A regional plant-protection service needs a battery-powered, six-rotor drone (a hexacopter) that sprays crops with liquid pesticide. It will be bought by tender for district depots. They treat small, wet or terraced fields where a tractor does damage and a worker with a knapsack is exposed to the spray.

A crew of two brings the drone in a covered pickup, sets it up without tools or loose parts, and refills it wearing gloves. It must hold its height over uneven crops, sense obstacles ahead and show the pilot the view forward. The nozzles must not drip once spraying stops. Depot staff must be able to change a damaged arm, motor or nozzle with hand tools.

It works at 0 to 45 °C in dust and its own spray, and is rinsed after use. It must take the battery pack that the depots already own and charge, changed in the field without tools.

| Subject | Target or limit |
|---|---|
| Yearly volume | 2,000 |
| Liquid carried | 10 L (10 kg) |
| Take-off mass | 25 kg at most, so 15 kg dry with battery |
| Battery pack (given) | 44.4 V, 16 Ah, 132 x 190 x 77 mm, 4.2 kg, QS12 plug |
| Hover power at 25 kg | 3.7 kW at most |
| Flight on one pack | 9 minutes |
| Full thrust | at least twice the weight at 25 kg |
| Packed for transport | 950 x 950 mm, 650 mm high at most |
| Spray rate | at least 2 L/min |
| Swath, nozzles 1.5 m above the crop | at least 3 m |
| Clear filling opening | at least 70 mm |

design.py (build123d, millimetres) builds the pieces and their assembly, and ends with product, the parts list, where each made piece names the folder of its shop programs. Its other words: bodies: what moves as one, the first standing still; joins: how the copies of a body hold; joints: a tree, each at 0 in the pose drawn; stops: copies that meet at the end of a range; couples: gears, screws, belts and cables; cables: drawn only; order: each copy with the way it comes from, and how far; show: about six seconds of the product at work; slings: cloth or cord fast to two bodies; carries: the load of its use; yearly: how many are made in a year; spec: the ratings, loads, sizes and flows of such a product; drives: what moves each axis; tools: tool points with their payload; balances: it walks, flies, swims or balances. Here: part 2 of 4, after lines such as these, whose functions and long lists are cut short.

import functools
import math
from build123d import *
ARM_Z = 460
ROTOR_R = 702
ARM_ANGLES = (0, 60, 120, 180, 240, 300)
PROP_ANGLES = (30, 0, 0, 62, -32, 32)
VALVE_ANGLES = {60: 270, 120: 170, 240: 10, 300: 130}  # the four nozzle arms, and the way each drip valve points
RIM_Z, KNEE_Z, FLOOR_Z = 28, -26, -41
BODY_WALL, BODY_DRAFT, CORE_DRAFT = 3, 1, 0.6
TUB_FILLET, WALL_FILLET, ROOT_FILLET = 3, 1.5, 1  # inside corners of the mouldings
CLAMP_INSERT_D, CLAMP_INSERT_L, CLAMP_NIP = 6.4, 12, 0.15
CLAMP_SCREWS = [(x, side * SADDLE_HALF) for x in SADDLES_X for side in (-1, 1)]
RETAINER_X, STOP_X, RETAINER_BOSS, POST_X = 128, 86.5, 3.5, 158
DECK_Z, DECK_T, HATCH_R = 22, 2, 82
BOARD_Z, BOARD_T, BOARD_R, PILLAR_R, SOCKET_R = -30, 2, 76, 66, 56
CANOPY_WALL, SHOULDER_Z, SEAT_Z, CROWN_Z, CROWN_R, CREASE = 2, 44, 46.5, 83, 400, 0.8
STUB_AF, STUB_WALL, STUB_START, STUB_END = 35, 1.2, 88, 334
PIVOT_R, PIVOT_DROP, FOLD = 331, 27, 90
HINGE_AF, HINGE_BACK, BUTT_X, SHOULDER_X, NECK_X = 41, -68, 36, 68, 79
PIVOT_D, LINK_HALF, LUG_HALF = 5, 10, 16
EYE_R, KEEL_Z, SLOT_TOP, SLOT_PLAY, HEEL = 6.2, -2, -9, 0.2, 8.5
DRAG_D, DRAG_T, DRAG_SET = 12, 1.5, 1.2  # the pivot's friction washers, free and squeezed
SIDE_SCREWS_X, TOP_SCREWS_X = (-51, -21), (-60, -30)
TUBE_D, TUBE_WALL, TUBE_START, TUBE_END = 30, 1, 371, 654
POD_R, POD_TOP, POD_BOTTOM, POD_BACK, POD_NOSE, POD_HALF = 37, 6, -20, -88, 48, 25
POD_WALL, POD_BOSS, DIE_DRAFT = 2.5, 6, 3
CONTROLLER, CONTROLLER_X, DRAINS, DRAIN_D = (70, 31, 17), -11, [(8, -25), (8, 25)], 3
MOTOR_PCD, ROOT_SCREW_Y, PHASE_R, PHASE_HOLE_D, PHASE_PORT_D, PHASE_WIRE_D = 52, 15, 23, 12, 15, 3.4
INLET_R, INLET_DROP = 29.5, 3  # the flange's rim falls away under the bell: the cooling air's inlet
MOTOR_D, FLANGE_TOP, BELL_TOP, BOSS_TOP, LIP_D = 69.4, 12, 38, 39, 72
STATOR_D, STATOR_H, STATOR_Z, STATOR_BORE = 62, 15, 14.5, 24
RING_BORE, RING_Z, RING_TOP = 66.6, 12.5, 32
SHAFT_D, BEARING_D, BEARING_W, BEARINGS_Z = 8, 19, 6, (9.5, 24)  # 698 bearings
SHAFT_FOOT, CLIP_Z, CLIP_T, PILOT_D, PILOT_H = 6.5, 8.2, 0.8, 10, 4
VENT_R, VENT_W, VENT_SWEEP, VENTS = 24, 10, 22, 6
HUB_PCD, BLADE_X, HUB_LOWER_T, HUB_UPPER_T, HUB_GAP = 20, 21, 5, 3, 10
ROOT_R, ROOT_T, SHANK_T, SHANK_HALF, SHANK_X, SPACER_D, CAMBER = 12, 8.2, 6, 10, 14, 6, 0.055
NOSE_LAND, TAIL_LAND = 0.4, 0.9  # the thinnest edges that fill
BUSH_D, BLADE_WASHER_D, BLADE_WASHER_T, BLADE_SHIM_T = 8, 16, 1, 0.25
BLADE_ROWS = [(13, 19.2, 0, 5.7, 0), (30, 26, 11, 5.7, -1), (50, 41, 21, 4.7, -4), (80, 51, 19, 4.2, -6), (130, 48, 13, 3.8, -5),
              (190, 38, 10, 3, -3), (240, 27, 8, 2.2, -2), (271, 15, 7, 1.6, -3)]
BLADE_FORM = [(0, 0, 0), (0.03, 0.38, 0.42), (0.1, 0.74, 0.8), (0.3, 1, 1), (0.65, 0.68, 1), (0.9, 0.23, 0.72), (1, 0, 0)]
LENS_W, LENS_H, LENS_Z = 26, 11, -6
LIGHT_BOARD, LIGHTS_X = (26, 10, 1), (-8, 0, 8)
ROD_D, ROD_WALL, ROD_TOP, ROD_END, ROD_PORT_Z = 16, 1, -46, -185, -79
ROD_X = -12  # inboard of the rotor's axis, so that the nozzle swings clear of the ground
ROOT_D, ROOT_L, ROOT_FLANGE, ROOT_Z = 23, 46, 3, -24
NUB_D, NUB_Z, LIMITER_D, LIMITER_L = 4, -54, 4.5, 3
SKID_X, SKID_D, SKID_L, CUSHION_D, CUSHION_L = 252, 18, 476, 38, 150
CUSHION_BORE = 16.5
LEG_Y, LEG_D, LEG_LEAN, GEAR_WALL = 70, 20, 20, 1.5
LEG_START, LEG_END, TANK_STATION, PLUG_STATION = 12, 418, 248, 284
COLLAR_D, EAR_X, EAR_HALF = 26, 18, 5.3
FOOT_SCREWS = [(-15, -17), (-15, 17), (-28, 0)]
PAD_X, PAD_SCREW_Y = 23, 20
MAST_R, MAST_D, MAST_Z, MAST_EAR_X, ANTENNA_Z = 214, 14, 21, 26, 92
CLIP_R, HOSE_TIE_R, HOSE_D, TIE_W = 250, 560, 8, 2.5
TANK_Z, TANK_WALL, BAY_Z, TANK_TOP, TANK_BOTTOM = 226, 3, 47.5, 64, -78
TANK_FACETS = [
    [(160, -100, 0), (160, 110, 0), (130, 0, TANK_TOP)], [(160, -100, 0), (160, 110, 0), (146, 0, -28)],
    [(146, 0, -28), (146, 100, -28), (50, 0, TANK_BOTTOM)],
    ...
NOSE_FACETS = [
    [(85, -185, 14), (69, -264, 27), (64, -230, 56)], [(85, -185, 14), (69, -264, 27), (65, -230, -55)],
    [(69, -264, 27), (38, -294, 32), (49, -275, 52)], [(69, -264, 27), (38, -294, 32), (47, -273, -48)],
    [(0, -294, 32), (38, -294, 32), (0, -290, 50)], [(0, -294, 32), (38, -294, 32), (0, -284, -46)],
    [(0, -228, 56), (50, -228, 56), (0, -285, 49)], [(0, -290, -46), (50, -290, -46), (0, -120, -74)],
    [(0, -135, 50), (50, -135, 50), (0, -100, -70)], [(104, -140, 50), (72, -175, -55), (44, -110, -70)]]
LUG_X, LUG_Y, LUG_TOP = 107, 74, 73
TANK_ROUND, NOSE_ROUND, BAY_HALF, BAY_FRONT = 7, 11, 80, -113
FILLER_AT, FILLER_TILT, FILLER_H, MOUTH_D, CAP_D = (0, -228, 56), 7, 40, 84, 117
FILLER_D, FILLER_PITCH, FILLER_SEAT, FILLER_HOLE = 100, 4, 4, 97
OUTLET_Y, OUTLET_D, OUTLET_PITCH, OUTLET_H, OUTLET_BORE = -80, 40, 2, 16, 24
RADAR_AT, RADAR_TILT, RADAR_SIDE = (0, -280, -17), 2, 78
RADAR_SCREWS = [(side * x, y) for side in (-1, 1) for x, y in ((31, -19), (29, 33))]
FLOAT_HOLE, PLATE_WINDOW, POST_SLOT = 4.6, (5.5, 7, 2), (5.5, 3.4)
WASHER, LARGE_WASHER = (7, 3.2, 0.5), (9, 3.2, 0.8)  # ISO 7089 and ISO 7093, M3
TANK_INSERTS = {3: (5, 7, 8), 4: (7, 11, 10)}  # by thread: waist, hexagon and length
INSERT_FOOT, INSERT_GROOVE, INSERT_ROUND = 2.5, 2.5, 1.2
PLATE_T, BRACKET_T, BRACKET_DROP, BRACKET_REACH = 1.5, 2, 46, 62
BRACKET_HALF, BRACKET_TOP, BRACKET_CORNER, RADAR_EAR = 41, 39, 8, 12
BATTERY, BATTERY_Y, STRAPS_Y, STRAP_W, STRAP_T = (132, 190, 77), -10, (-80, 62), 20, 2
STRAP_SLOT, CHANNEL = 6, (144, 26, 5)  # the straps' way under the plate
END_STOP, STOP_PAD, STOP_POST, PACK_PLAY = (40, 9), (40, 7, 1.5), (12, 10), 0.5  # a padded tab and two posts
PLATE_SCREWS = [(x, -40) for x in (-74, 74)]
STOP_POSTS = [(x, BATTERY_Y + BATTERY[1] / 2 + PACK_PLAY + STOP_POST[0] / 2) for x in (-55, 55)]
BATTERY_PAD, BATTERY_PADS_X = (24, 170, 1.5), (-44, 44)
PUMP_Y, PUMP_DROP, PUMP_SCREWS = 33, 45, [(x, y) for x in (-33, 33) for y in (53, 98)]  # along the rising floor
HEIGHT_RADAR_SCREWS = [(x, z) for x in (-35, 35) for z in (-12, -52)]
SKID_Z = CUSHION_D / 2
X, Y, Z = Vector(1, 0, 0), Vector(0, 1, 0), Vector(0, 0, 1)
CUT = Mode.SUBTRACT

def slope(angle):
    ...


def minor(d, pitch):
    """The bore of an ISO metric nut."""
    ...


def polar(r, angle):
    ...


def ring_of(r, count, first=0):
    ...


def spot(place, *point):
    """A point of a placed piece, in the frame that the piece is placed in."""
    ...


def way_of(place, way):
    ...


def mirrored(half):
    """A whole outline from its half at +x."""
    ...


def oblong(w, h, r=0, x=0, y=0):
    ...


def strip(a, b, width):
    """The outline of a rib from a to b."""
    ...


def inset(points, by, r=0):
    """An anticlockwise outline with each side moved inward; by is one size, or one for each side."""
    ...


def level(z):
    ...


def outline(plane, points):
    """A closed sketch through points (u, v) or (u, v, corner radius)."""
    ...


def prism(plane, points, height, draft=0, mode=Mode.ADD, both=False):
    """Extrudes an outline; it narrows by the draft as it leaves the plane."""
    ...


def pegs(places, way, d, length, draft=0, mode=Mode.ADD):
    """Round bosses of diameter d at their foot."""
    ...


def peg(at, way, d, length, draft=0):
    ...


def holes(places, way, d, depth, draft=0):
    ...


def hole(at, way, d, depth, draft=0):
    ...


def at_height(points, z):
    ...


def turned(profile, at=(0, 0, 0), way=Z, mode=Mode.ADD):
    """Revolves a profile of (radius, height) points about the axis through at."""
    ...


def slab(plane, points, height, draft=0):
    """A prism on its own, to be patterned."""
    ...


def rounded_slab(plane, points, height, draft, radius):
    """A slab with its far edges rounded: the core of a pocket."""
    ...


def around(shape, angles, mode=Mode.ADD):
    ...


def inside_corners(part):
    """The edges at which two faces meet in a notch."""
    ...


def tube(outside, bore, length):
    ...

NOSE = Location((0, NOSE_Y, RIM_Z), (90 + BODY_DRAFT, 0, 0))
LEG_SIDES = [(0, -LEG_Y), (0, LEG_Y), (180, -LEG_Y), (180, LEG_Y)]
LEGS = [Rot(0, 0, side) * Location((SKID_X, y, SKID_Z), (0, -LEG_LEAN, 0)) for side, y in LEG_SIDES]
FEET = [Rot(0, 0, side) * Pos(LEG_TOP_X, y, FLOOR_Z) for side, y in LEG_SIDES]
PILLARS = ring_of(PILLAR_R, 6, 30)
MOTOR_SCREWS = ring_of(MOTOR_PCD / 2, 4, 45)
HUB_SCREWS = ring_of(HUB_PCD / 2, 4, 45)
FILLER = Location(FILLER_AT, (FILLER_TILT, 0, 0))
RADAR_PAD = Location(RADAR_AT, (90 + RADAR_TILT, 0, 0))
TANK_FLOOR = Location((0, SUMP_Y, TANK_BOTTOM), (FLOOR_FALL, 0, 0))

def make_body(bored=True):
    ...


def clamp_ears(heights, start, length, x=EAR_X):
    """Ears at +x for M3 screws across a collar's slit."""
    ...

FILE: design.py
def make_lens():
    """Clear, with three facets on its face at +z; its rim lies behind the pod's window and carries the light board."""
    with BuildPart() as lens:
        prism(Plane.XY, oblong(LENS_W, LENS_H, 0.8), 4, 1)
        prism(Plane.XY, oblong(LENS_W + 2, LENS_H, 0.8), -1.5)
        for x in LIGHTS_X:
            prism(level(4), oblong(7, 8, x=x), 0.5, 40)
        add(rounded_slab(level(-1.5), oblong(LENS_W - 3, LENS_H - 3, 1), 4, 1, 0.8), mode=CUT)
    return lens.part


def make_light_board():
    with BuildPart() as board:
        prism(Plane.XY, oblong(*LIGHT_BOARD[:2]), LIGHT_BOARD[2])
    return board.part


PHASE_WIRES = ring_of(2.6, 3, 0)
BULLET_D, BULLETS_AT, BULLETS_Z = 5, (-2, -19), (-4.2, -9, -13.8)


def make_phase_bush():
    """Grips each wire, and plugs both the pod's roof and the motor's flange, over which it stands."""
    port, neck, flange = PHASE_PORT_D / 2 + 0.1, PHASE_HOLE_D / 2 + 0.15, FLANGE_TOP - POD_TOP
    with BuildPart() as bush:
        turned([(0, -POD_WALL), (port - 0.6, -POD_WALL), (port, 1 - POD_WALL), (port, 0), (neck, 0), (neck, flange - 0.5),
                (neck - 0.8, flange + 0.3), (0, flange + 0.3)])
        holes(at_height(PHASE_WIRES, -POD_WALL), Z, PHASE_WIRE_D, 10)
    return bush.part


def make_speed_controller():
    """In the pod's frame. Its three phase sockets lie along its side and open toward the nose."""
    floor, (x, y) = POD_BOTTOM + POD_WALL, BULLETS_AT
    with BuildPart() as controller:
        prism(level(floor), oblong(*CONTROLLER[:2], 5, CONTROLLER_X), CONTROLLER[2])
        prism(level(floor + 1), oblong(16, 7, 0, x - 8, y + 0.5), 15)
        holes([(x, y, z) for z in BULLETS_Z], -X, 3.5, 7)
    return controller.part


def make_phase_plug():
    with BuildPart() as plug:
        pegs([(*BULLETS_AT, z) for z in BULLETS_Z], X, BULLET_D, 10)
        pegs([(*BULLETS_AT, z) for z in BULLETS_Z], -X, 3.5, 6.5)
    return plug.part


STATOR_SEAT_D, STATOR_STEP_D, BEARING_SEAT_D, BEARING_LIP_D = STATOR_BORE - 0.06, 28, BEARING_D - 0.016, 17


def motor_base_profile():
    seat, lower, upper = BEARING_SEAT_D / 2, BEARINGS_Z[0] + BEARING_W, BEARINGS_Z[1]
    top, r = upper + BEARING_W, STATOR_SEAT_D / 2
    outside = [(r - 0.5, top), (r, top - 0.5), (r, STATOR_Z), (STATOR_STEP_D / 2, STATOR_Z), (STATOR_STEP_D / 2, FLANGE_TOP),
               (INLET_R, FLANGE_TOP), (MOTOR_D / 2, FLANGE_TOP - INLET_DROP), (MOTOR_D / 2, POD_TOP)]
    return outside + [(seat + 0.3, POD_TOP), (seat, POD_TOP + 0.3), (seat, lower), (BEARING_LIP_D / 2, lower), (BEARING_LIP_D / 2, upper),
                      (seat, upper), (seat, top - 0.3), (seat + 0.3, top)]


def make_motor_base():
    with BuildPart() as base:
        turned(motor_base_profile())
        holes(at_height(MOTOR_SCREWS, POD_TOP), Z, 4, 6)
        holes(at_height(ring_of(PHASE_R, 2, 90), POD_TOP), Z, PHASE_HOLE_D, 6)  # one for the wires, and one over the drain
    return base.part


def make_stator():
    with BuildPart() as stator:
        add(tube(34, STATOR_BORE, STATOR_H))
        tooth = [(16, -1.4), (29.5, -1.4), (29.8, -3), (32, -3), (32, 3), (29.8, 3), (29.5, 1.4), (16, 1.4)]
        around(slab(Plane.XY, tooth, STATOR_H), range(0, 360, 15))
        pegs([(0, 0, 0)], Z, STATOR_D, STATOR_H, mode=Mode.INTERSECT)
        around(slab(level(-2), [(18, -2.1), (29, -3.4), (29, 3.4), (18, 2.1)], STATOR_H + 4), range(0, 360, 15))
    return stator.part


def make_flux_ring():
    return tube(MOTOR_D, RING_BORE, RING_TOP - RING_Z)


def make_magnet_set():  # 28 curved magnets in their cage
    with BuildPart() as magnets:
        add(tube(RING_BORE - 0.06, STATOR_D + 0.7, STATOR_H))
        around(slab(Plane.XY, oblong(4, 1.2, x=32.5), STATOR_H - 1), [360 * k / 28 for k in range(28)], CUT)
    return magnets.part


BELL_GROOVES, GROOVE_W, GROOVE_DEPTH = (32.6, 34, 35.4), 0.7, 0.5
BELL_ROOF, BELL_HUB_Z, BELL_BOSS_D, BELL_ROOM_D, BELL_SPIGOT_D = 35, 31, 28, 63.6, RING_BORE - 0.06


def make_bell():
    spigot, foot = BELL_SPIGOT_D / 2, STATOR_Z + STATOR_H
    with BuildPart() as bell:
        turned([(SHAFT_D / 2, BOSS_TOP), (BELL_BOSS_D / 2, BOSS_TOP), (BELL_BOSS_D / 2, BELL_TOP), (LIP_D / 2, BELL_TOP), (LIP_D / 2, BELL_TOP - 1),
                (MOTOR_D / 2, BELL_TOP - 1.5), (MOTOR_D / 2, RING_TOP), (spigot, RING_TOP), (spigot, foot), (BELL_ROOM_D / 2, foot),
                (BELL_ROOM_D / 2, BELL_ROOF), (BELL_BOSS_D / 2, BELL_ROOF), (BELL_BOSS_D / 2, BELL_HUB_Z), (SHAFT_D / 2, BELL_HUB_Z)])
        for z in BELL_GROOVES:
            turned(oblong(2 * GROOVE_DEPTH, GROOVE_W, x=MOTOR_D / 2, y=z + GROOVE_W / 2), mode=CUT)
        with BuildSketch(level(BELL_ROOF)):
            for k in range(VENTS):
                with BuildLine(mode=Mode.PRIVATE):
                    arc = CenterArc((0, 0), VENT_R, 360 * k / VENTS - VENT_SWEEP / 2, VENT_SWEEP)
                SlotArc(arc, VENT_W)
        extrude(amount=BELL_TOP - BELL_ROOF, dir=Z, mode=CUT)
        holes(at_height(HUB_SCREWS, BELL_HUB_Z), Z, 3, BOSS_TOP - BELL_HUB_Z)
    return bell.part


SHAFT_PRESS, SHAFT_HEAD, CLIP_GROOVE = SHAFT_D + 0.028, PILOT_D - 0.06, 7.6  # DIN 471 groove, 0.9 wide


def make_shaft():
    run, press, nose, head = SHAFT_D / 2, SHAFT_PRESS / 2, BELL_HUB_Z - 0.5, SHAFT_HEAD / 2
    with BuildPart() as shaft:
        turned([(0, SHAFT_FOOT), (run - 0.4, SHAFT_FOOT), (run, SHAFT_FOOT + 0.4), (run, CLIP_Z - 0.1), (CLIP_GROOVE / 2, CLIP_Z - 0.1),
                (CLIP_GROOVE / 2, CLIP_Z + CLIP_T), (run, CLIP_Z + CLIP_T),
                (run, nose), (press, nose + 0.5), (press, BOSS_TOP), (head, BOSS_TOP), (head, BOSS_TOP + PILOT_H), (0, BOSS_TOP + PILOT_H)])
    return shaft.part


HUB_PLAN = mirrored([(9, -14, 8), (BLADE_X + 8, -7, 6), (BLADE_X + 8, 7, 6), (9, 14, 8)])


def hub_plate(thickness, pivot_d):
    with BuildPart(mode=Mode.PRIVATE) as plate:
        prism(Plane.XY, HUB_PLAN, thickness)
        hole((0, 0, 0), Z, PILOT_D, thickness)
        holes(HUB_SCREWS, Z, 3.2, thickness)
        holes(ring_of(BLADE_X, 2), Z, pivot_d, thickness)
    return plate.part


def make_lower_hub_plate():
    return hub_plate(HUB_LOWER_T, 4)


def make_upper_hub_plate():
    return hub_plate(HUB_UPPER_T, 4.2)


def blade_section(hand, x, chord, pitch, thick, sweep):
    """A cambered aerofoil with a round nose and a narrow land at each edge; the leading edge is at +y for hand 1. At the root it fills the shank."""
    def point(share, rise):
        along = (0.5 - share) * chord
        return hand * (sweep + polar(along, pitch)[0]), polar(along, pitch)[1] + rise
    camber, root = CAMBER * (chord - BLADE_ROWS[0][1]), x == BLADE_ROWS[0][0]
    form = [(share, shank if root else foil, NOSE_LAND if share < 0.5 else TAIL_LAND) for share, foil, shank in BLADE_FORM]
    with BuildSketch(Plane.YZ.offset(x), mode=Mode.PRIVATE) as section:
        with BuildLine():
            upper, lower = ([point(s, camber * 4 * s * (1 - s) + side * (land + f * (thick - land)) / 2) for s, f, land in form]
                            for side in (1, -1))
            Spline(*upper)
            Line(upper[-1], lower[-1])
            Spline(*lower[::-1])
            Line(lower[0], upper[0])
        make_face()
    return section.sketch


def blade(hand):
    with BuildPart(mode=Mode.PRIVATE) as piece:
        loft([blade_section(hand, *row) for row in BLADE_ROWS])
        prism(Plane.XY, oblong(SHANK_X, 2 * SHANK_HALF, x=SHANK_X / 2), SHANK_T / 2, 1, both=True)
        for side in (-1, 1):
            peg((0, 0, 0), Z * side, 2 * ROOT_R, SHANK_T / 2, 1)
            peg((0, 0, 0), Z * side, BLADE_WASHER_D - 1, ROOT_T / 2, 1)  # a collar strengthens the eye
        hole((0, 0, -ROOT_T / 2), Z, BUSH_D + 0.2, ROOT_T)
    return piece.part


def make_ccw_blade():
    return blade(1)


def make_cw_blade():
    with BuildPart() as piece:
        add(mirror(blade(1), Plane.XZ, mode=Mode.PRIVATE))
    return piece.part


# ---------------------------------------------------------------- nozzle drops

def make_rod_root():
    socket = ROOT_Z - ROD_TOP
    with BuildPart() as root:
        prism(Plane.XY, oblong(27, 2 * ROOT_SCREW_Y + 9, 12), -ROOT_FLANGE, 1)
        peg((0, 0, 0), -Z, ROOT_D + 0.5, ROOT_L, 0.6)
        hole((0, 0, -socket), -Z, ROD_D - 0.4, ROOT_L)
        hole((0, 0, 0), -Z, 13, socket - 3, 1)
        holes([(0, -ROOT_SCREW_Y, 0), (0, ROOT_SCREW_Y, 0)], -Z, LIMITER_D, ROOT_FLANGE)
        # Two nubs catch in the rod's cross hole
        for side in (-1, 1):
            peg((0, side * ROD_D / 2, NUB_Z - ROOT_Z), Y * -side, NUB_D - 0.1, ROD_WALL, 15)
    return root.part


def make_limiter():
    """Lets the screw seat on metal when the rubber flange is squeezed by a sixth."""
    with BuildPart() as limiter:
        turned([(1.6, 0), (LIMITER_D / 2, 0), (LIMITER_D / 2, 0.5 - LIMITER_L), (3.2, 0.5 - LIMITER_L), (3.2, -LIMITER_L), (1.6, -LIMITER_L)])
    return limiter.part


def make_drop_rod():
    with BuildPart() as rod:
        add(tube(ROD_D, ROD_D - 2 * ROD_WALL, ROD_TOP - ROD_END))
        hole((0, 0, ROD_PORT_Z - ROD_END), -X, 11, ROD_D)  # the hose goes in here
        hole((0, -ROD_D / 2, NUB_Z - ROD_END), Y, NUB_D, ROD_D)
    return rod.part


def make_nozzle_body():
    """From the rod's end: a slit collar, a diaphragm drip valve at +x and the bayonet spigot."""
    with BuildPart(mode=Mode.PRIVATE) as collar:
        add(tube(21, ROD_D, 14))
        clamp_ears([8], 1, 13, 15.5)
    with BuildPart() as nozzle:
        turned([(0, 0), (12, 0), (12, -2.5), (9, -3), (9, -30), (13.5, -32), (13.5, -37), (9, -37), (9, -48), (0, -48)])
        around(collar.part, [200])
        turned([(0, -11), (8, -11, 4), (11, -2), (11, 11), (16, 11), (16, 14), (13, 14), (12.5, 27, 2), (7.5, 27), (7.5, 39, 1.5), (0, 39)],
               (0, 0, -17), X)
        rib = slab(Plane.YZ.offset(13), oblong(2, 4, y=13.6), 13)
        add([Pos(0, 0, -17) * rib.rotate(Axis.X, a) for a in range(0, 360, 60)])
        hole((0, 0, 0), -Z, 6, HOSE_GRIP)
        hole((0, 0, 0), -Z, 4, 48)
    return nozzle.part


def make_nozzle_cap():
    """Its seat is round: the tip is turned to its heading, and the cap then clamps its flange."""
    with BuildPart() as cap:
        turned([(9, 0), (14, 0, 1), (14, -13, 3), (10, -15), (9, -22, 2), (5, -22), (5, -13), (7.5, -13), (7.5, -11), (9, -11)])
        for side in (-1, 1):
            prism(Plane.YZ, [(side * 10, -1), (side * 18, -2, 2), (side * 18, -18, 2), (side * 8, -20), (side * 10, -12)], 1.3, both=True)
        around(slab(Plane.XZ.offset(-0.8), [(8, -13), (12, -13), (10.6, -20), (8, -20)], 1.6), (-45, 0, 45, 135, 180, 225))
    return cap.part


def make_fan_tip():
    """In the cap's frame; its slit, and its fan, lie along x."""
    with BuildPart() as tip:
        turned([(2, -11), (7.5, -11), (7.5, -13), (5, -13), (5, -22), (4, -22), (3.5, -25), (0.6, -25)])
        prism(level(-25), oblong(10, 1), 1.5, mode=CUT)
    return tip.part


# ---------------------------------------------------------------- landing gear

SOCKET_L, FOOT_T, TEE_L, TEE_HALF, TEE_BOSS = 39, 4, 40, 17, 15
FOOT_FLANGE = Rot(0, LEG_LEAN, 0)
SOCKET_FLOOR = (ARM_Z + FLOOR_Z - SKID_Z) / math.cos(math.radians(LEG_LEAN)) - LEG_END


def tube_seat(at, way, d, depth):
    """A bore with a lead-in at its mouth."""
    turned([(0, 0), (d / 2 + 0.6, 0), (d / 2, 0.6), (d / 2, depth), (0, depth)], at, way, CUT)


def make_leg_socket(drilled=True):
    """The leg lies along z; the flange leans to meet the body's floor."""
    floor = Plane(FOOT_FLANGE)
    with BuildPart() as socket:
        peg((0, 0, 10), -Z, COLLAR_D, SOCKET_L + 10)
        split(bisect_by=floor, keep=Keep.BOTTOM)
        plan = [(17, -9, 6), (18, 0), (17, 9, 6), (-17, 27, 6), (-38, 0, 6), (-17, -27, 6)]
        add(slab(floor, plan, -FOOT_T - 1) & FOOT_FLANGE * slab(Plane.YZ.offset(-40), mirrored([(0, -FOOT_T), (30, 0.3 - FOOT_T), (30, 0)]), 60))
        tube_seat((0, 0, -SOCKET_L), Z, LEG_D, SOCKET_L - SOCKET_FLOOR)
        clamp_ears([9 - SOCKET_L], -SOCKET_L, 22)
        hole((0, 0, -SOCKET_FLOOR), Z, 17.4, 14, -1)
        if drilled:
            holes([spot(FOOT_FLANGE, x, y, 0) for x, y in FOOT_SCREWS], -floor.z_dir, 3.4, FOOT_T)
    return socket.part


def make_leg():
    return tube(LEG_D, LEG_D - 2 * GEAR_WALL, LEG_END - LEG_START)


def make_skid_tee():
    """The leg's socket is along z and the skid along x."""
    with BuildPart() as tee:
        peg((-TEE_HALF, 0, 0), X, COLLAR_D + 0.4, 2 * TEE_HALF)
        peg((0, 0, 0), Z, COLLAR_D, TEE_L)
        for side in (-1, 1):
            peg((0, 0, 0), Y * side, 9, TEE_BOSS, 1)
        tube_seat((0, 0, TEE_L), -Z, LEG_D, TEE_L - LEG_START)
        hole((0, 0, LEG_START), -Z, 17, LEG_START, 1)
        tube_seat((-TEE_HALF, 0, 0), X, SKID_D + 0.1, 2 * TEE_HALF)
        clamp_ears([TEE_L - 7], TEE_L - 22, 22)
        hole((0, -20, 0), Y, 3.2, 40)
    return tee.part


def make_skid():
    with BuildPart() as skid:
        peg((0, -SKID_L / 2, 0), Y, SKID_D, SKID_L)
        hole((0, -SKID_L / 2, 0), Y, SKID_D - 2 * GEAR_WALL, SKID_L)
        holes([(-10, -LEG_Y, 0), (-10, LEG_Y, 0)], X, 3.2, 20)
    return skid.part


def make_cushion():
    return tube(CUSHION_D, CUSHION_BORE, CUSHION_L)


def make_skid_plug():
    r = SKID_D / 2 - GEAR_WALL + 0.4
    with BuildPart() as plug:
        turned([(0, 3), (SKID_D / 2, 3, 2), (SKID_D / 2, 0), (r, 0), (r, -2.8), (r - 0.1, -9), (r - 0.6, -10), (r - 2, -10), (r - 2.2, 1), (0, 1)])
    return plug.part


PAD_T, PAD_HALF, TANK_EARS = 4, 13, (-9, 9)


def make_tank_clamp():
    with BuildPart() as clamp:
        for side in (-1, 1):
            peg((0, 0, 0), Z * side, COLLAR_D + 0.6, 17, 1)
            prism(Plane.XY, strip((-7, side * 9.5), (1 - PAD_X, side * 9.5), 3.2), PAD_HALF, 1, both=True)
        prism(level(-PAD_HALF), oblong(PAD_T, 2 * PAD_SCREW_Y + 12, 1, x=PAD_T / 2 - PAD_X), 2 * PAD_HALF)
        fillet(inside_corners(clamp.part).group_by(Axis.X)[0], WALL_FILLET)
        tube_seat((0, 0, 17), -Z, LEG_D, 34)
        clamp_ears(TANK_EARS, -17, 34)
        holes([(-PAD_X, side * PAD_SCREW_Y, 0) for side in (-1, 1)], X, 4.5, PAD_T)
    return clamp.part


PLUG_AT, PLUG_SIZE, PLUG_POLE, PLUG_BACK, SOCKET_BACK = (-38.5, 2), (44, 20), 11, -24, 20  # QS12


def make_plug_seat():
    with BuildPart() as seat:
        for side in (-1, 1):
            peg((0, 0, 0), Z * side, COLLAR_D, 6, 1)
        prism(Plane.XY, oblong(PLUG_SIZE[0] + 5, PLUG_SIZE[1] + 5, 5, *PLUG_AT), 5.5, 1, both=True)
        prism(Plane.XY, strip((-11, 3), (-16, 3), 4), 5, 1, both=True)
        tube_seat((0, 0, 6), -Z, LEG_D, 12)
        prism(level(-6), inset(oblong(*PLUG_SIZE, 0, *PLUG_AT), -0.1, 3.1), 12, mode=CUT)
        clamp_ears([0], -6, 12)
    return seat.part


def make_main_socket():
    with BuildPart() as socket:
        prism(level(-6), oblong(*PLUG_SIZE, 3), SOCKET_BACK + 6)
        prism(level(-6), inset(oblong(*PLUG_SIZE), 1.5, 2), 10, mode=CUT)
    return socket.part


def make_battery_plug():
    with BuildPart() as plug:
        prism(level(-6), oblong(*PLUG_SIZE, 3), PLUG_BACK + 6)
        prism(level(-6), inset(oblong(*PLUG_SIZE), 1.5, 2), 10)
    return plug.part


# ---------------------------------------------------------------- tank and spray system

def faceted(facets, inside, low, high, radius):
    """A block from low to high, trimmed by flat facets, less the radius that will round its edges."""
    with BuildPart(mode=Mode.PRIVATE) as block:
        prism(level(low + radius), oblong(700, 700), high - low - 2 * radius)
        for facet in facets + [[(-x, y, z) for x, y, z in facet] for facet in facets if facet[0][0]]:
            a, b, c = map(Vector, facet)
            out = (b - a).cross(c - a).normalized()
            out = out if out.dot(a - Vector(inside)) > 0 else -out
            split(bisect_by=Plane(a - out * radius, z_dir=out), keep=Keep.BOTTOM)
    return block.part


def recess(points, flare, radius, height=45):
    """A dent with its floor on z = 0 and flaring sides, widened by the radius that will round its rim."""
    def section(z):
        by = radius * slope(45 - flare / 2) + z * slope(flare)
        return outline(level(z - radius), [(x, y, r and r + by) for (x, y, _), (_, _, r) in zip(inset(points, -by), points)])
    with BuildPart(mode=Mode.PRIVATE) as dent:
        loft([section(0), section(height)], ruled=True)
    return dent.part


@functools.cache
def tank_form(wall):
    """The tank as moulded, shut all round; with a wall, the room in it."""
    with BuildPart(mode=Mode.PRIVATE) as belly:
        add(faceted(TANK_FACETS, (0, 0, 0), TANK_BOTTOM, TANK_TOP, TANK_ROUND))
        split(bisect_by=Plane(TANK_FLOOR).offset(TANK_ROUND), keep=Keep.TOP)
        # Four lugs, the battery's bay with a channel for each strap, and a seat for each leg clamp
        lug = slab(level(TANK_TOP - TANK_ROUND - 4), oblong(27, 40, x=LUG_X), LUG_TOP - TANK_TOP + 4, 20)
        add([Rot(0, 0, side) * Pos(0, y, 0) * lug for side in (0, 180) for y in (-LUG_Y, LUG_Y)])
        add(Pos(0, 0, BAY_Z) * recess(mirrored([(BAY_HALF, BAY_FRONT, 0), (BAY_HALF, 300, 0)]), 22, TANK_ROUND), mode=CUT)
        channel = recess(oblong(*CHANNEL[:2]), 45, TANK_ROUND, CHANNEL[2] + 1)
        add([Pos(0, y, BAY_Z - CHANNEL[2]) * channel for y in STRAPS_Y], mode=CUT)
        seat = Pos(-PAD_X, 0, TANK_STATION) * Plane.YZ.location * recess(mirrored([(29, -13, 0), (29, 80, 0)]), 25, TANK_ROUND)
        add([Pos(0, 0, -TANK_Z) * leg * seat for leg in LEGS], mode=CUT)
        offset(amount=TANK_ROUND - wall, kind=Kind.ARC)
    with BuildPart(mode=Mode.PRIVATE) as form:
        # The nose, with its arched recess for the radar and the seat for the filler neck
        add(faceted(NOSE_FACETS, (0, -220, 0), TANK_BOTTOM - 10, TANK_TOP - 2, NOSE_ROUND))
        add(RADAR_PAD * recess(mirrored([(47, -70, 0), (44, 39, 12), (0, 44, 150)]), 22, NOSE_ROUND), mode=CUT)
        offset(amount=NOSE_ROUND - wall, kind=Kind.ARC)
        add(belly.part)
        turned([(0, -10), (56.5 - wall, -10), (56.5 - wall, -0.5 - wall / 4), (54 - 0.6 * wall, FILLER_SEAT - wall, 1), (0, FILLER_SEAT - wall)],
               FILLER_AT, way_of(FILLER, Z))
    return form.part


def tank_inserts():
    """The blind inserts that are moulded into the tank's wall: thread, and a place whose z points out of the wall."""
    return ([(4, Pos(0, 0, -TANK_Z) * leg * Location((-PAD_X, side * PAD_SCREW_Y, TANK_STATION), (0, 90, 0))) for leg in LEGS for side in (-1, 1)]
            + [(3, Pos(x, y, BAY_Z)) for x, y in PLATE_SCREWS + STOP_POSTS]
            + [(3, Pos(x, y, LUG_TOP)) for x in (-LUG_X, LUG_X) for y in (-LUG_Y, LUG_Y)]
            + [(3, TANK_FLOOR * Location((x, y, 0), (180, 0, 0))) for x, y in PUMP_SCREWS]
            + [(3, RADAR_PAD * Pos(x, y, 0)) for x, y in RADAR_SCREWS])


@functools.cache
def make_tank_insert(d, bored=True):
    """Blind. The hexagon holds it against turning, and the groove against pulling out."""
    waist, flats, length = TANK_INSERTS[d]
    with BuildPart(mode=Mode.PRIVATE) as insert:
        peg((0, 0, 0), -Z, waist, length)
        for z, height in ((0, INSERT_FOOT + INSERT_GROOVE - length), (-length, INSERT_FOOT)):
            prism(level(z), inset(hexagon(flats), 0, INSERT_ROUND), height)
        fillet(insert.edges().group_by(Axis.Z)[0], 1)
        if bored:
            hole((0, 0, 0), -Z, d, length - 0.8)
    return insert.part


@functools.cache
def insert_boss(d):
    """The wall runs on unbroken over an insert."""
    _, flats, length = TANK_INSERTS[d]
    root, foot = 0.4 - TANK_WALL, TANK_WALL + 1
    with BuildPart(mode=Mode.PRIVATE) as boss:
        prism(level(root), inset(hexagon(flats), -TANK_WALL, TANK_WALL + INSERT_ROUND), -root - length - TANK_WALL)
        fillet(boss.edges().group_by(Axis.Z)[0], TANK_WALL + 1)
        prism(level(root), inset(hexagon(flats), -foot, foot + INSERT_ROUND), -2, 40)
    return boss.part


def make_tank(opened=True):
    with BuildPart() as tank:
        add(tank_form(0))
        add(tank_form(TANK_WALL), mode=CUT)
        add([place * insert_boss(size) for size, place in tank_inserts()])
        add([place * make_tank_insert(size, bored=False) for size, place in tank_inserts()], mode=CUT)
        if opened:
            hole(spot(FILLER, 0, 0, FILLER_SEAT - 4), way_of(FILLER, Z), FILLER_HOLE, 6)
            hole((0, OUTLET_Y, TANK_BOTTOM), Z, OUTLET_BORE, 5)
    return tank.part


NECK_H, NECK_BEAD, NECK_COLLAR, NECK_PILOT = FILLER_H - FILLER_SEAT, 12.4, 15.4, 3

NECK_FLANGE, WELD_SHEAR, SEAL_R, SEAL_BEAD = (54, 2), 0.12, 47, 0.8
OUTLET_FLANGE, OUTLET_WAY = (44, 2), 20


def make_filler_neck(threaded=True):  # a piece of its own, so that its thread can be cut
    """Spun by its thread and welded to the tank: the pilot is moulded oversize and melts into the hole, and the flange onto the seat.
    The tether's ring snaps over its bead, and a narrow ridge on its top bites into the cap's gasket."""
    r, pilot, (flange, thick), rim = FILLER_D / 2, FILLER_HOLE / 2 + (0 if threaded else WELD_SHEAR), NECK_FLANGE, NECK_H - SEAL_BEAD
    top = [(r, NECK_COLLAR), (r, rim - 1.5), (r - 1.5, rim)] if threaded else [(r + 0.15, rim)]
    with BuildPart() as neck:
        turned([(46.4, -NECK_PILOT), (pilot - 0.5, -NECK_PILOT), (pilot, 0.8 - NECK_PILOT), (pilot, 0), (flange, 0), (flange, thick),
                (r + 0.55, thick), (r + 0.4, NECK_BEAD), (r + 1, NECK_BEAD), (r + 1, NECK_BEAD + 1.6), (r + 0.4, NECK_COLLAR), *top,
                (SEAL_R + 0.7, rim), (SEAL_R + 0.25, NECK_H), (SEAL_R - 0.25, NECK_H), (SEAL_R - 0.7, rim),
                (MOUTH_D / 2, rim), (MOUTH_D / 2 + 0.1, rim - 3), (46, rim - 3, 1)])
    return neck.part


def make_outlet_neck():
    """Spin-welded to the tank; z points out of it."""
    r, pilot, bore, (flange, thick) = OUTLET_D / 2, OUTLET_BORE / 2 - 0.05, OUTLET_WAY / 2, OUTLET_FLANGE
    with BuildPart() as neck:
        turned([(bore, -NECK_PILOT), (pilot, -NECK_PILOT), (pilot, 0), (flange / 2, 0), (flange / 2, thick), (r, thick), (r, OUTLET_H - 1.3),
                (r - 1.3, OUTLET_H), (bore, OUTLET_H)])
    return neck.part


SEAL_T, SEAL_SET = 2, 1.6  # flat gaskets, free and squeezed
CAP_SKIRT, CAP_THREAD, CAP_LEDGE = 21, 16, 0.3
CAP_GASKET, OUTLET_GASKET = (FILLER_D + 0.4, 90.6), (OUTLET_D - 0.4, OUTLET_WAY + 2)


def make_filler_cap(threaded=True):
    r, thread, core = CAP_D / 2, FILLER_D / 2, minor(FILLER_D, FILLER_PITCH) / 2
    bore = [(core - 0.4, 0), (core - 0.4, -CAP_LEDGE), (thread, -CAP_LEDGE),
            (thread, 1 - CAP_THREAD)] if threaded else [(core - 0.4, 0), (core - 0.15, 1 - CAP_THREAD)]
    with BuildPart() as cap:
        # A threaded inner skirt, a grip skirt round it, and a rim on top
        turned([(0, 0), *bore, (thread + 0.3, 1 - CAP_THREAD), (thread + 0.9, -CAP_THREAD), (thread + 3.1, -CAP_THREAD), (thread + 3.3, 0),
                (r - 3.2, 0), (r - 2.8, -CAP_SKIRT),
                (r - 1, -CAP_SKIRT), (r - 1.5, 2.5, 2), (49, 2.5), (48, 5, 0.8), (46, 5, 0.8), (45, 2.5), (0, 2.5)])
        around(slab(level(-CAP_SKIRT), oblong(2.6, 14, 1, x=r - 1.3), CAP_SKIRT, 1.2), range(0, 360, 30))
        around(slab(level(2.5), oblong(38, 2.4, x=28), 2.3, 3), (30, 150, 210, 330))
        # The tether turns on a hollow stud, under the head of the vent
        peg((0, 0, 2.5), Z, 8.4, 5, 1)
        hole((0, 0, 0), Z, 4.5, 7.5)
    return cap.part


def make_vent():
    with BuildPart() as vent:
        turned([(1, -10), (2, -10), (2.6, -7.6), (2.2, -7.6), (2.2, 0), (6, 0), (5, 1.5), (1, 1.5)])
    return vent.part


def make_cap_gasket():
    return tube(*CAP_GASKET, SEAL_T)


def make_strainer():
    with BuildPart() as strainer:
        turned([(45, 0), (45, 1.2), (40, 1.2), (35, -48.5), (0, -48.5), (0, -50), (36.4, -50), (41.5, 0)])
        around(slab(level(-44), oblong(12, 1.5, x=38), 36), range(0, 360, 20), CUT)
    return strainer.part


TETHER_W, TETHER_T, TETHER_Y, TETHER_PIN_Z = 14, 2, -62, 8
TETHER_BIGHT = (-84, 19)  # it stands out ahead of the cap, which gives it 30 of slack
FORK_GAP, FORK_HALF, RING_LEDGE = 15, 10, NECK_BEAD - 0.15


def make_tether_ring():
    r, foot = FILLER_D / 2, NECK_FLANGE[1]
    with BuildPart() as ring:
        turned([(r + 0.8, foot), (54.4, foot), (54, 14), (r + 1.3, 14), (r + 1.25, RING_LEDGE), (r + 0.5, RING_LEDGE)])
        for side in (-1, 1):
            prism(level(foot), oblong(FORK_HALF - FORK_GAP / 2, 16, 1, side * (FORK_HALF + FORK_GAP / 2) / 2, TETHER_Y + 3), 13 - foot, 0.6)
        hole((-15, TETHER_Y, TETHER_PIN_Z), X, 3.2, 30)
    return ring.part


def make_tether():
    """A rubber strap from the ring's pin, out in a bight and back over the cap's rim to its stud."""
    top, y, (out, knee), t = FILLER_H + SEAL_SET + 5.2 - FILLER_SEAT, TETHER_Y, TETHER_BIGHT, TETHER_T
    way = [(8, top + t), (out, top + t), (out, knee), (y, TETHER_PIN_Z - t / 2)]
    _, upper, lower, _ = inset(way, t)
    with BuildPart() as tether:
        prism(Plane.YZ, [way[0], (*way[1], 12), (*way[2], 12), way[3], (y, TETHER_PIN_Z + 0.6 * t), (*lower[:2], 12 - t), (*upper[:2], 12 - t),
                         (8, top)], TETHER_W / 2, both=True)
        peg((-TETHER_W / 2, y, TETHER_PIN_Z), X, SPACER_D + 3.6, TETHER_W)
        hole((-10, y, TETHER_PIN_Z), X, SPACER_D, 20)
        hole((0, 0, top), Z, 8.8, TETHER_T)
    return tether.part


def make_outlet_cap(threaded=True):
    r, core, land = OUTLET_D / 2, minor(OUTLET_D, OUTLET_PITCH) / 2, [(10.3, -1), (10.9, 0)]
    bores = [(G14_D / 2, -8), (G14_D / 2, -1), *land, (r, 0),
             (r, 13)] if threaded else [(5.5, -8), (5.6, -1), *land, (core - 0.3, 0), (core - 0.15, 13)]
    with BuildPart() as cap:
        turned([(r + 0.8, 14), (r + 3, 14), (r + 2.6, -3, 1.5), (10, -3, 1), (9.8, -8), *bores, (r + 0.3, 13)])
        around(slab(level(14), oblong(2.4, 2.4, x=r + 3), -14, 1), range(0, 360, 30))
    return cap.part


G14_D, G14_PITCH = 13.16, 1.337  # G1/4 pipe thread


def make_outlet_gasket():
    return tube(*OUTLET_GASKET, SEAL_T)


def push_fit(at, way, hose, reach):
    """One leg of a push-in fitting with its release collar."""
    r = hose / 2
    turned([(0, 0), (r + 1.5, 0), (r + 1.5, reach - 16), (r + 3.5, reach - 14), (r + 3.5, reach - 4, 1), (r + 1.2, reach - 3.5),
            (r + 1.2, reach - 1.5),
            (r + 3.2, reach - 1.5), (r + 3.2, reach), (0, reach)], at, way)


def fitting(legs):
    """A push-in fitting; each leg is (way, hose diameter, reach)."""
    with BuildPart(mode=Mode.PRIVATE) as piece:
        Sphere(max(hose for _, hose, _ in legs) / 2 + 1.9, rotation=(20, 30, 0))
        for way, hose, reach in legs:
            push_fit((0, 0, 0), way, hose, reach)
        for k, (way, hose, reach) in enumerate(legs):
            hole(way * reach, -way, hose, HOSE_GRIP)
            hole(way * reach, -way, hose - 3 - 0.2 * k, reach + 1)
    return piece.part


HOSE_GRIP, ELBOW_REACH, OUTLET_DROP = 12, 26, 15


def make_outlet_elbow():
    with BuildPart() as elbow:
        add(Pos(0, 0, -OUTLET_DROP) * fitting([(X, 12, ELBOW_REACH)]))
        peg((0, 0, 7), -Z, G14_D, 16.5)
        prism(Plane.XY, ring_of(9.8, 6, 30), -5)
        hole((0, 0, 7), -Z, 8, OUTLET_DROP + 7)
    return elbow.part


def make_elbow():
    return fitting([(X, 12, ELBOW_REACH), (Y, 12, ELBOW_REACH)])


def make_hose_tee():
    return fitting([(X, 8, 21), (-X, 8, 21), (Y, 8, 21)])


def make_reducer():
    return fitting([(Z, 8, 21), (-Z, 6, 20)])


PUMP_PORT, INLET_L = 31, 24


def make_pump():
    """A diaphragm pump along y, hung by its feet: five-screw head with two opposed G1/4 ports, crank case and motor."""
    with BuildPart() as pump:
        prism(Plane.XZ.offset(12), mirrored([(20, -20, 9), (26, 24, 5)]), -26)
        prism(Plane.XZ.offset(-14), oblong(50, 48, 10), -28)
        peg((0, 42, 0), Y, 44, 52)
        pegs([(0, -12, -16), (-17, -12, 0), (17, -12, 0), (-21, -12, 19), (21, -12, 19)], -Y, 5.5, 2, 15)
        prism(Plane.XZ.offset(12), oblong(28, 12, 5.5, y=12), 3, 10)
        pegs([(-7, -12, 10), (7, -12, 10)], -Z, 7, 20)
        for side in (-1, 1):
            peg(X * side * 18, X * side, 19, PUMP_PORT - 18)
            hole(X * side * PUMP_PORT, X * -side, G14_D, 9)
        for y in sorted({y - PUMP_Y for _, y in PUMP_SCREWS}):
            prism(level(PUMP_DROP), oblong(78, 12, 5, y=y), -2.5)
            prism(level(15), oblong(24, 10, y=y), PUMP_DROP - 16)
        holes([(x, y - PUMP_Y, PUMP_DROP) for x, y in PUMP_SCREWS], -Z, FLOAT_HOLE, 5)
        hole((-PUMP_PORT, 0, 0), X, 8, 2 * PUMP_PORT)
        turned([(0, 20), (11, 20), (11, 34), (2.55, 34), (2.55, 50), (13, 50), (13, 82), (2.55, 82), (2.55, 95), (0, 95)], way=Y, mode=CUT)
    return pump.part


def make_pump_rotor():
    with BuildPart() as rotor:
        peg((0, 22, 0), Y, 5, 67.9)
        peg((0, 50.1, 0), Y, 25, 31.8)
        peg((0, 24, 1.5), Y, 16, 8)
    return rotor.part


METER_L, METER_WHEEL = 102, 36


def port_nipple():
    """A hexagon along +x, and behind it the G1/4 stud that screws into the pump."""
    prism(Plane.YZ, hexagon(17), 6)
    peg((0, 0, 0), -X, G14_D, 8)


def make_flow_meter():
    with BuildPart() as meter:
        port_nipple()
        turned([(0, 6), (8, 6), (8, 10), (10, 10), (10, 62), (0, 62)], way=X)
        peg((METER_WHEEL, 0, -12), Z, 32, 24)
        push_fit((60, 0, 0), X, 11, 22)
        push_fit((METER_L - 22, 0, 0), X, 8, 22)
        hole((-8, 0, 0), X, 6, METER_L + 8)
        hole((METER_L, 0, 0), -X, 8, HOSE_GRIP)
    return meter.part


def make_inlet_fitting():
    with BuildPart() as inlet:
        port_nipple()
        push_fit((0, 0, 0), X, 12, INLET_L)
        hole((-8, 0, 0), X, 8, INLET_L + 8)
        hole((INLET_L, 0, 0), -X, 12, HOSE_GRIP)
    return inlet.part


TAB_ROOT, TAB_RUN = BATTERY_Y - BATTERY[1] / 2 + PLATE_T, PACK_PLAY + STOP_PAD[2]
TAB_BEND = math.pi / 2 * 1.38 * PLATE_T  # bend allowance
PLATE_PLAN, EDGE_BREAK = mirrored([(79, -110, 8), (79, 120, 6), (35, 126, 6), (28, 160, 8)]), 0.3


def make_battery_plate(bent=True):
    """The pack lies between its bent-up tab and the posts on its rear screws, whose slots run across, so that this length holds."""
    (width, high), t = END_STOP, PLATE_T
    with BuildPart() as plate:
        prism(Plane.XY, PLATE_PLAN, t)
        with BuildSketch():
            for side in (-1, 1):
                with Locations([(side * 30, y) for y in range(-80, 70, 18)]):
                    SlotOverall(46, 7, rotation=side * 25)
                with Locations([(side * (BATTERY[0] + STRAP_SLOT) / 2, y) for y in STRAPS_Y]):
                    SlotOverall(STRAP_W + STRAP_SLOT + 2, STRAP_SLOT, rotation=90)
            with Locations(STOP_POSTS):
                SlotOverall(*POST_SLOT)
            with Locations(PLATE_SCREWS):
                RectangleRounded(*PLATE_WINDOW)
        extrude(amount=t, mode=CUT)
        prism(Plane.XY, oblong(width + 8, 16, y=TAB_ROOT - 8), t, mode=CUT)
        inner, outer, end = TAB_RUN + t, TAB_RUN + 2 * t, TAB_RUN + TAB_BEND + high - t
        tab = [(0, 0), (outer, 0, 2 * t), (outer, t + high), (inner, t + high), (inner, t, t), (0, t)]
        prism(Plane.YZ, [(TAB_ROOT - u, *rest) for u, *rest in (tab if bent else oblong(end, t, 0, end / 2, t / 2))], width / 2, both=True)
    return plate.part


def make_battery_pad():
    with BuildPart() as pad:
        prism(Plane.XY, oblong(*BATTERY_PAD[:2], 3), BATTERY_PAD[2])
    return pad.part


def make_stop_pad():
    with BuildPart() as pad:
        prism(Plane.XY, oblong(*STOP_PAD[:2], 3), STOP_PAD[2])
    return pad.part


def make_battery():
    width, length, height = BATTERY
    with BuildPart() as battery:
        prism(Plane.XZ, oblong(width, height, 8, y=height / 2), length / 2, both=True)
        fillet(battery.faces().filter_by(Axis.Y).edges(), 3)
        for side in (-1, 1):
            prism(Plane.XZ.offset(side * length / 2), mirrored([(56, 8, 6), (56, height - 12, 6), (0, height - 7, 200)]), -side * 2, mode=CUT)
    return battery.part


def make_strap():
    width, height = BATTERY[0], BATTERY[2] + BATTERY_PAD[2]
    inside = [(width / 2, -PLATE_T, 0.1), (width / 2, height, 8)]
    with BuildPart() as strap:
        prism(Plane.XZ, mirrored([(width / 2 + STRAP_T, -PLATE_T - STRAP_T, STRAP_T), (width / 2 + STRAP_T, height + STRAP_T, 8 + STRAP_T)]),
              STRAP_W / 2, both=True)
        prism(Plane.XZ, mirrored(inside), STRAP_W / 2, mode=CUT, both=True)
        prism(level(height + STRAP_T), oblong(76, STRAP_W, x=-8), 2 * STRAP_T)
    return strap.part


def make_radar_bracket():
    """Lies on the tank's nose at z = 0; its shelf runs back under the nose."""
    t, low = BRACKET_T, -BRACKET_DROP
    with BuildPart() as bracket:
        prism(Plane.YZ, [(BRACKET_TOP, 0), (BRACKET_TOP, t), (low - t, t, 2 * t), (low - t, -BRACKET_REACH), (low, -BRACKET_REACH), (low, 0, t)],
              BRACKET_HALF, both=True)
        holes(RADAR_SCREWS, Z, FLOAT_HOLE, t)
        holes([(x, low, z) for x, z in HEIGHT_RADAR_SCREWS], -Y, 3.4, t)
        for side in (-1, 1):
            prism(Plane.XY, [(side * BRACKET_HALF, BRACKET_TOP - BRACKET_CORNER), (side * BRACKET_HALF, BRACKET_TOP),
                             (side * (BRACKET_HALF - BRACKET_CORNER), BRACKET_TOP)], t, mode=CUT)
    return bracket.part


def make_forward_radar():
    half = RADAR_SIDE / 2
    with BuildPart() as radar:
        prism(Plane.XY, mirrored([(20, 5 - half), (24, -half, 2), (half - 5, -half, 2), (half, 6 - half, 2), (half, half - 6, 2), (half - 5, half, 2),
                                  (24, half, 2), (20, half - 5)]), 15)
        prism(level(15), oblong(59, 61, 5), 4, 10)
        holes(RADAR_SCREWS, Z, FLOAT_HOLE, 20)
        holes([(x, y, RADAR_EAR) for x, y in RADAR_SCREWS], Z, WASHER[0] + FLOAT_HOLE - WASHER[1], 10)
        holes([(x, -33, RADAR_EAR) for x in (-29, 29)], Z, 5, 10)
        for side in (-1, 1):
            for y in (-4, 8):
                prism(level(15), oblong(4.5, 9, 1, side * 34.5, y), -3, mode=CUT)
            peg((side * 34.5, 21, 15), Z, 4.5, 1.2, 20)
    return radar.part


def make_radome():
    with BuildPart() as radome:
        prism(Plane.XY, oblong(52, 54, 4), 2)
        chamfer(radome.edges().group_by(Axis.Z)[-1], 0.8)
    return radome.part


def make_height_radar():
    """Hangs under the bracket's shelf, in the bracket's frame."""
    top = -BRACKET_DROP - BRACKET_T
    with BuildPart() as radar:
        prism(Plane.XZ.offset(-top), oblong(84, 80, 6, y=-20), 16)
        prism(Plane.XZ.offset(16 - top), oblong(56, 56, 5, y=-20), 3, 10)
        holes([(x, top, z) for x, z in HEIGHT_RADAR_SCREWS], -Y, 3, 8)
        pegs([(x, top, 13) for x in (-32, 32)], Y, 5.5, 1.5, 20)
        peg((-10, top - 8, 20), Z, 8, 3)
    return radar.part


WRAP_R = 5.1
LOOM = [(-99, -93, 402), (-122.5, -80, 335), (-155, -107, 255), (-172, -112, 200), (-160, -140, 172), (-112, -200, 162), (-62, -268, 172)]


def make_spiral_wrap():
    """A band wound round the radars' loom."""
    path, pitch, steps = Edge.make_spline([Vector(p) - Vector(LOOM[0]) for p in LOOM]), 15, 8
    count = int((path.length - pitch) / pitch) * steps
    rails, across = [[], [], [], []], X
    for k in range(count + 1):
        tangent = path.tangent_at(k * pitch / steps / path.length)
        across = (across - tangent * across.dot(tangent)).normalized()
        out = across.rotate(Axis((0, 0, 0), tangent), 360 * k / steps)
        for rail, (r, ahead) in zip(rails, ((WRAP_R - 1, 0), (WRAP_R, 0), (WRAP_R, 11), (WRAP_R - 1, 11))):
            rail.append(path.position_at((k * pitch / steps + ahead) / path.length) + out * r)
    edges = [Edge.make_spline(rail, parameters=list(range(count + 1))) for rail in rails]
    faces = [Face.make_surface_from_curves(edges[k - 1], edges[k]) for k in range(4)]
    faces += [Face.make_surface_from_curves(Edge.make_line(rails[0][k], rails[1][k]), Edge.make_line(rails[3][k], rails[2][k])) for k in (0, -1)]
    with BuildPart() as wrap:
        add(Solid(Shell(faces)).fix())
    return wrap.part


def make_cable_tie(tube_d, line_d, line_at, lock_at):
    """Round a tube, along z, and the loom or hose beside it."""
    line = Vector(line_at)

    def loop(large, small, mode):
        left, right = (line.normalized().rotate(Axis.Z, side * math.degrees(math.acos((large - small) / line.length))) for side in (1, -1))
        with BuildSketch(mode=Mode.PRIVATE) as band:
            with BuildLine():
                ThreePointArc(left * large, -line.normalized() * large, right * large)
                Line(right * large, line + right * small)
                ThreePointArc(line + right * small, line + line.normalized() * small, line + left * small)
                Line(line + left * small, left * large)
            make_face()
        extrude(band.sketch, TIE_W / 2, both=True, mode=mode)
    with BuildPart() as tie:
        loop(tube_d / 2 + 1, line_d / 2 + 1, Mode.ADD)
        prism(Plane.XY, oblong(4.5, 4, 0, *lock_at), 2.2, both=True)
        loop(tube_d / 2, line_d / 2, CUT)
    return tie.part


# ---------------------------------------------------------------- standard parts

def hexagon(across_flats):
    return ring_of(across_flats / math.sqrt(3), 6)


@functools.cache
def make_cap_screw(d, length):
    """ISO 4762"""
    head, key = {3: (5.5, 2.5), 5: (8.5, 4)}[d]
    with BuildPart() as screw:
        turned([(0, -length), (d / 2 - 0.35, -length), (d / 2, 0.35 - length), (d / 2, 0), (head / 2, 0), (head / 2, 0.9 * d), (0.45 * head, d),
                (0, d)])
        prism(level(d), hexagon(key), -0.55 * d, mode=CUT)
    return screw.part


@functools.cache
def make_button_screw(d, length):
    """ISO 7380"""
    head, high, key = 1.9 * d, 0.55 * d, {3: 2, 4: 2.5}[d]
    with BuildPart() as screw:
        turned([(0, -length), (d / 2 - 0.35, -length), (d / 2, 0.35 - length), (d / 2, 0), (head / 2, 0), (head / 2, 0.15 * high),
                (0.44 * head, 0.45 * high), (0.22 * head, high), (0, high)])
        prism(level(high), hexagon(key), -0.6 * high, mode=CUT)
    return screw.part


@functools.cache
def make_tapping_screw(length):
    """Pan head, 2.9"""
    with BuildPart() as screw:
        turned([(0, -length), (0.3, -length), (1.45, 2.3 - length), (1.45, 0), (2.75, 0), (2.75, 1.4), (1.8, 2.4), (0, 2.4)])
        around(slab(level(1.2), oblong(3, 0.7), 2), (0, 90), CUT)
    return screw.part


@functools.cache
def make_lock_nut(d):
    """ISO 10511"""
    flats, body, high = {3: (5.5, 2.4, 4), 5: (8, 4.7, 6.2)}[d]
    with BuildPart() as nut:
        prism(Plane.XY, hexagon(flats), body)
        peg((0, 0, body), Z, flats - 0.35, high - body, 14)
        hole((0, 0, 0), Z, d, high)
    return nut.part


@functools.cache
def make_insert(d, length):
    with BuildPart() as insert:
        turned(oblong(0.5, length, x=d / 2 + 0.25, y=-length / 2))
    return insert.part


def make_spring_pin(d, length):
    """ISO 8752, drawn closed to its hole; free, it is a tenth larger."""
    r, bore = d / 2, 0.3 * d
    with BuildPart() as pin:
        turned([(bore, 0), (r - 0.3, 0), (r, 0.8), (r, length - 0.8), (r - 0.3, length), (bore, length)])
        prism(Plane.XY, oblong(r, 0.3, x=r), length, mode=CUT)
    return pin.part


PILLAR_H = DECK_Z - BOARD_Z - BOARD_T


def make_pillar():
    with BuildPart() as pillar:
        prism(Plane.XY, hexagon(5.5), PILLAR_H)
        peg((0, 0, 0), -Z, 3, 7)
        hole((0, 0, PILLAR_H), -Z, 3, 10)
    return pillar.part


def make_disc_spring():
    """DIN 2093 C 16, unloaded. The hub presses it down by 0.35, to 150 N."""
    with BuildPart() as disc:
        turned([(8, 0), (8, 0.4), (4.1, 0.9), (4.1, 0.5)])
    return disc.part


def make_circlip():
    """DIN 471, 8 x 0.8"""
    r = CLIP_GROOVE / 2
    with BuildPart() as clip:
        peg((0, 0.3, 0), Z, CLIP_GROOVE + 2.4, CLIP_T)
        prism(Plane.XY, oblong(7, 4.6, y=-4.8), CLIP_T)
        pegs([(0, 0, 0)], Z, 2 * (r + 3.2), CLIP_T, mode=Mode.INTERSECT)
        hole((0, 0, 0), Z, CLIP_GROOVE, CLIP_T)
        prism(Plane.XY, oblong(1.5, 8, y=-4), CLIP_T, mode=CUT)
        holes([(-2.1, -5.1, 0), (2.1, -5.1, 0)], Z, 1.2, CLIP_T)
    return clip.part


# ---------------------------------------------------------------- places

BODY, TANK = Pos(0, 0, ARM_Z), Pos(0, 0, TANK_Z)
FLIP, TO_X, TO_Y, FROM_Y = Rot(180, 0, 0), Rot(0, 90, 0), Rot(-90, 0, 0), Rot(90, 0, 0)  # where a piece's z then points: -z, +x, +y, -y
ARMS = [BODY * Rot(0, 0, a) for a in ARM_ANGLES]
HINGES = [arm * Pos(PIVOT_R, 0, 0) for arm in ARMS]
PODS = [arm * Pos(ROTOR_R, 0, 0) for arm in ARMS]
LENSES = [pod * Pos(POD_NOSE - POD_WALL - 0.7, 0, LENS_Z) * Plane.YZ.location for pod in PODS]
ROTORS = [pod * Rot(0, 0, prop - arm) for pod, arm, prop in zip(PODS, ARM_ANGLES, PROP_ANGLES)]
HUB_Z = BOSS_TOP + HUB_LOWER_T
HUB_TOP = HUB_Z + HUB_GAP + HUB_UPPER_T
BLADES = [[rotor * Rot(0, 0, a) * Pos(BLADE_X, 0, HUB_Z + BLADE_WASHER_T + ROOT_T / 2) for a in (0, 180)] for rotor in ROTORS]
SPRAY_ARMS = [ARM_ANGLES.index(a) for a in VALVE_ANGLES]
HOSE_DROP = (TUBE_D + HOSE_D) / 2
HOSE_TIES = [ARMS[k] * Pos(HOSE_TIE_R, 0, 0) * TO_X for k in SPRAY_ARMS]
DROPS = [PODS[k] * Pos(ROD_X, 0, 0) for k in SPRAY_ARMS]
NOZZLES = [pod * Location((0, 0, ROD_END), (0, 0, valve - arm)) for pod, (arm, valve) in zip(DROPS, VALVE_ANGLES.items())]
NOZZLE_CAPS = [nozzle * Pos(0, 0, -37) for nozzle in NOZZLES]
MAST = ARMS[4] * Pos(MAST_R, 0, 0) * Plane.YZ.location
PANEL, CAP_SEAT = BODY * NOSE, TANK * FILLER
DECK = BODY * Pos(0, 0, DECK_Z + DECK_T)
MODULES = {"Flight controller": (0, 0), "Power module": (0, 112), "Receiver": (0, -112), "Bus hub": (-92, -52)}
REGULATOR = BODY * Pos(0, -126, FLOOR_Z + BODY_WALL)
SKIDS = [leg * Pos(0, LEG_Y, 0) for leg in LEGS[::2]]
TEES = [leg * Rot(0, 0, math.copysign(90, y)) for leg, (_, y) in zip(LEGS, LEG_SIDES)]
TANK_CLAMPS = [leg * Pos(0, 0, TANK_STATION) for leg in LEGS]
PLUG_SEAT = LEGS[1] * Location((0, 0, PLUG_STATION), (0, 0, 90))
MAIN_PLUG = PLUG_SEAT * Pos(*PLUG_AT, 0)
# The middle of each pair of clamp ears; the screw lies along y
EARS = ([leg * Pos(EAR_X, 0, LEG_END + SOCKET_FLOOR - SOCKET_L + 9) for leg in LEGS] + [tee * Pos(EAR_X, 0, TEE_L - 7) for tee in TEES]
        + [clamp * Pos(EAR_X, 0, z) for clamp in TANK_CLAMPS for z in TANK_EARS] + [PLUG_SEAT * Pos(EAR_X, 0, 0), MAST * Pos(MAST_EAR_X, 0, 0) * FLIP]
        + [nozzle * Rot(0, 0, 200) * Pos(15.5, 0, 8) for nozzle in NOZZLES])
OUTLET = TANK * Pos(0, OUTLET_Y, TANK_BOTTOM - OUTLET_H - SEAL_SET)
OUTLET_ELBOW = OUTLET * Location((0, 0, -8), (0, 0, -70))
ELBOW = Location((116, -152, 140), (-15, -25, 95))  # its hoses loop round the place of a folded nozzle
PUMP = TANK * TANK_FLOOR * Pos(0, PUMP_Y, -PUMP_DROP)
FLOW_METER = PUMP * Location((-PUMP_PORT, 0, 0), (0, 0, 180))
HOSE_Z = ARM_Z + FLOOR_Z - 7.5
HOSE_TEES = [Location((0, 0, HOSE_Z), (0, 0, 90)), Location((0, 95, HOSE_Z), (0, 0, 180)), Pos(0, -60, HOSE_Z)]
REDUCERS = [pod * Location((-38, 0, -55), (0, -54, 0)) for pod in DROPS]
TIE_AT = spot(LEGS[3].inverse(), LOOM[1])
PLATE = TANK * Pos(0, 0, BAY_Z)
BRACKET = TANK * RADAR_PAD
RADAR = BRACKET * Pos(0, 0, BRACKET_T)

if __name__ == "__main__":
    def copies(piece, places):
        return [place * piece for place in places]

    def each(frames, offsets):
        return [frame * place for frame in frames for place in offsets]

    def pattern(points, z, turn=Rot(0, 0, 0)):
        return [Pos(x, y, z) * turn for x, y in points]

    side_screws = [Pos(x, side * HINGE_AF / 2, 0) * turn for x in SIDE_SCREWS_X for side, turn in ((-1, FROM_Y), (1, TO_Y))]
    screw_strips = [Pos(sum(SIDE_SCREWS_X) / 2, side * (STUB_AF / 2 - STUB_WALL), 0) * turn for side, turn in ((-1, FROM_Y), (1, TO_Y))]
    screw_strips += [Pos(sum(TOP_SCREWS_X) / 2, 0, STUB_AF / 2 - STUB_WALL)]
    pivot_washers = [Pos(0, 0, -PIVOT_DROP) * turn * Pos(0, 0, LINK_HALF + SLOT_PLAY - DRAG_SET) for turn in (FROM_Y, TO_Y)]
    assembly = Compound(children=[
        BODY * make_body(),  # Body-1
        *copies(tube(CLAMP_INSERT_D, 4, CLAMP_INSERT_L), each(ARMS, pattern(CLAMP_SCREWS, -CLAMP_INSERT_L))),  # Clamp insert
        *copies(make_insert(3, 6), each([BODY], pattern(PILLARS, BOARD_Z))),  # Board insert
        *copies(make_insert(3, 6), each(each([BODY], FEET), pattern(FOOT_SCREWS, 0, FLIP))),  # Foot insert
        *copies(make_insert(3, 6), each(ARMS, [Pos(POST_X, 0, SHOULDER_Z)])),  # Post insert
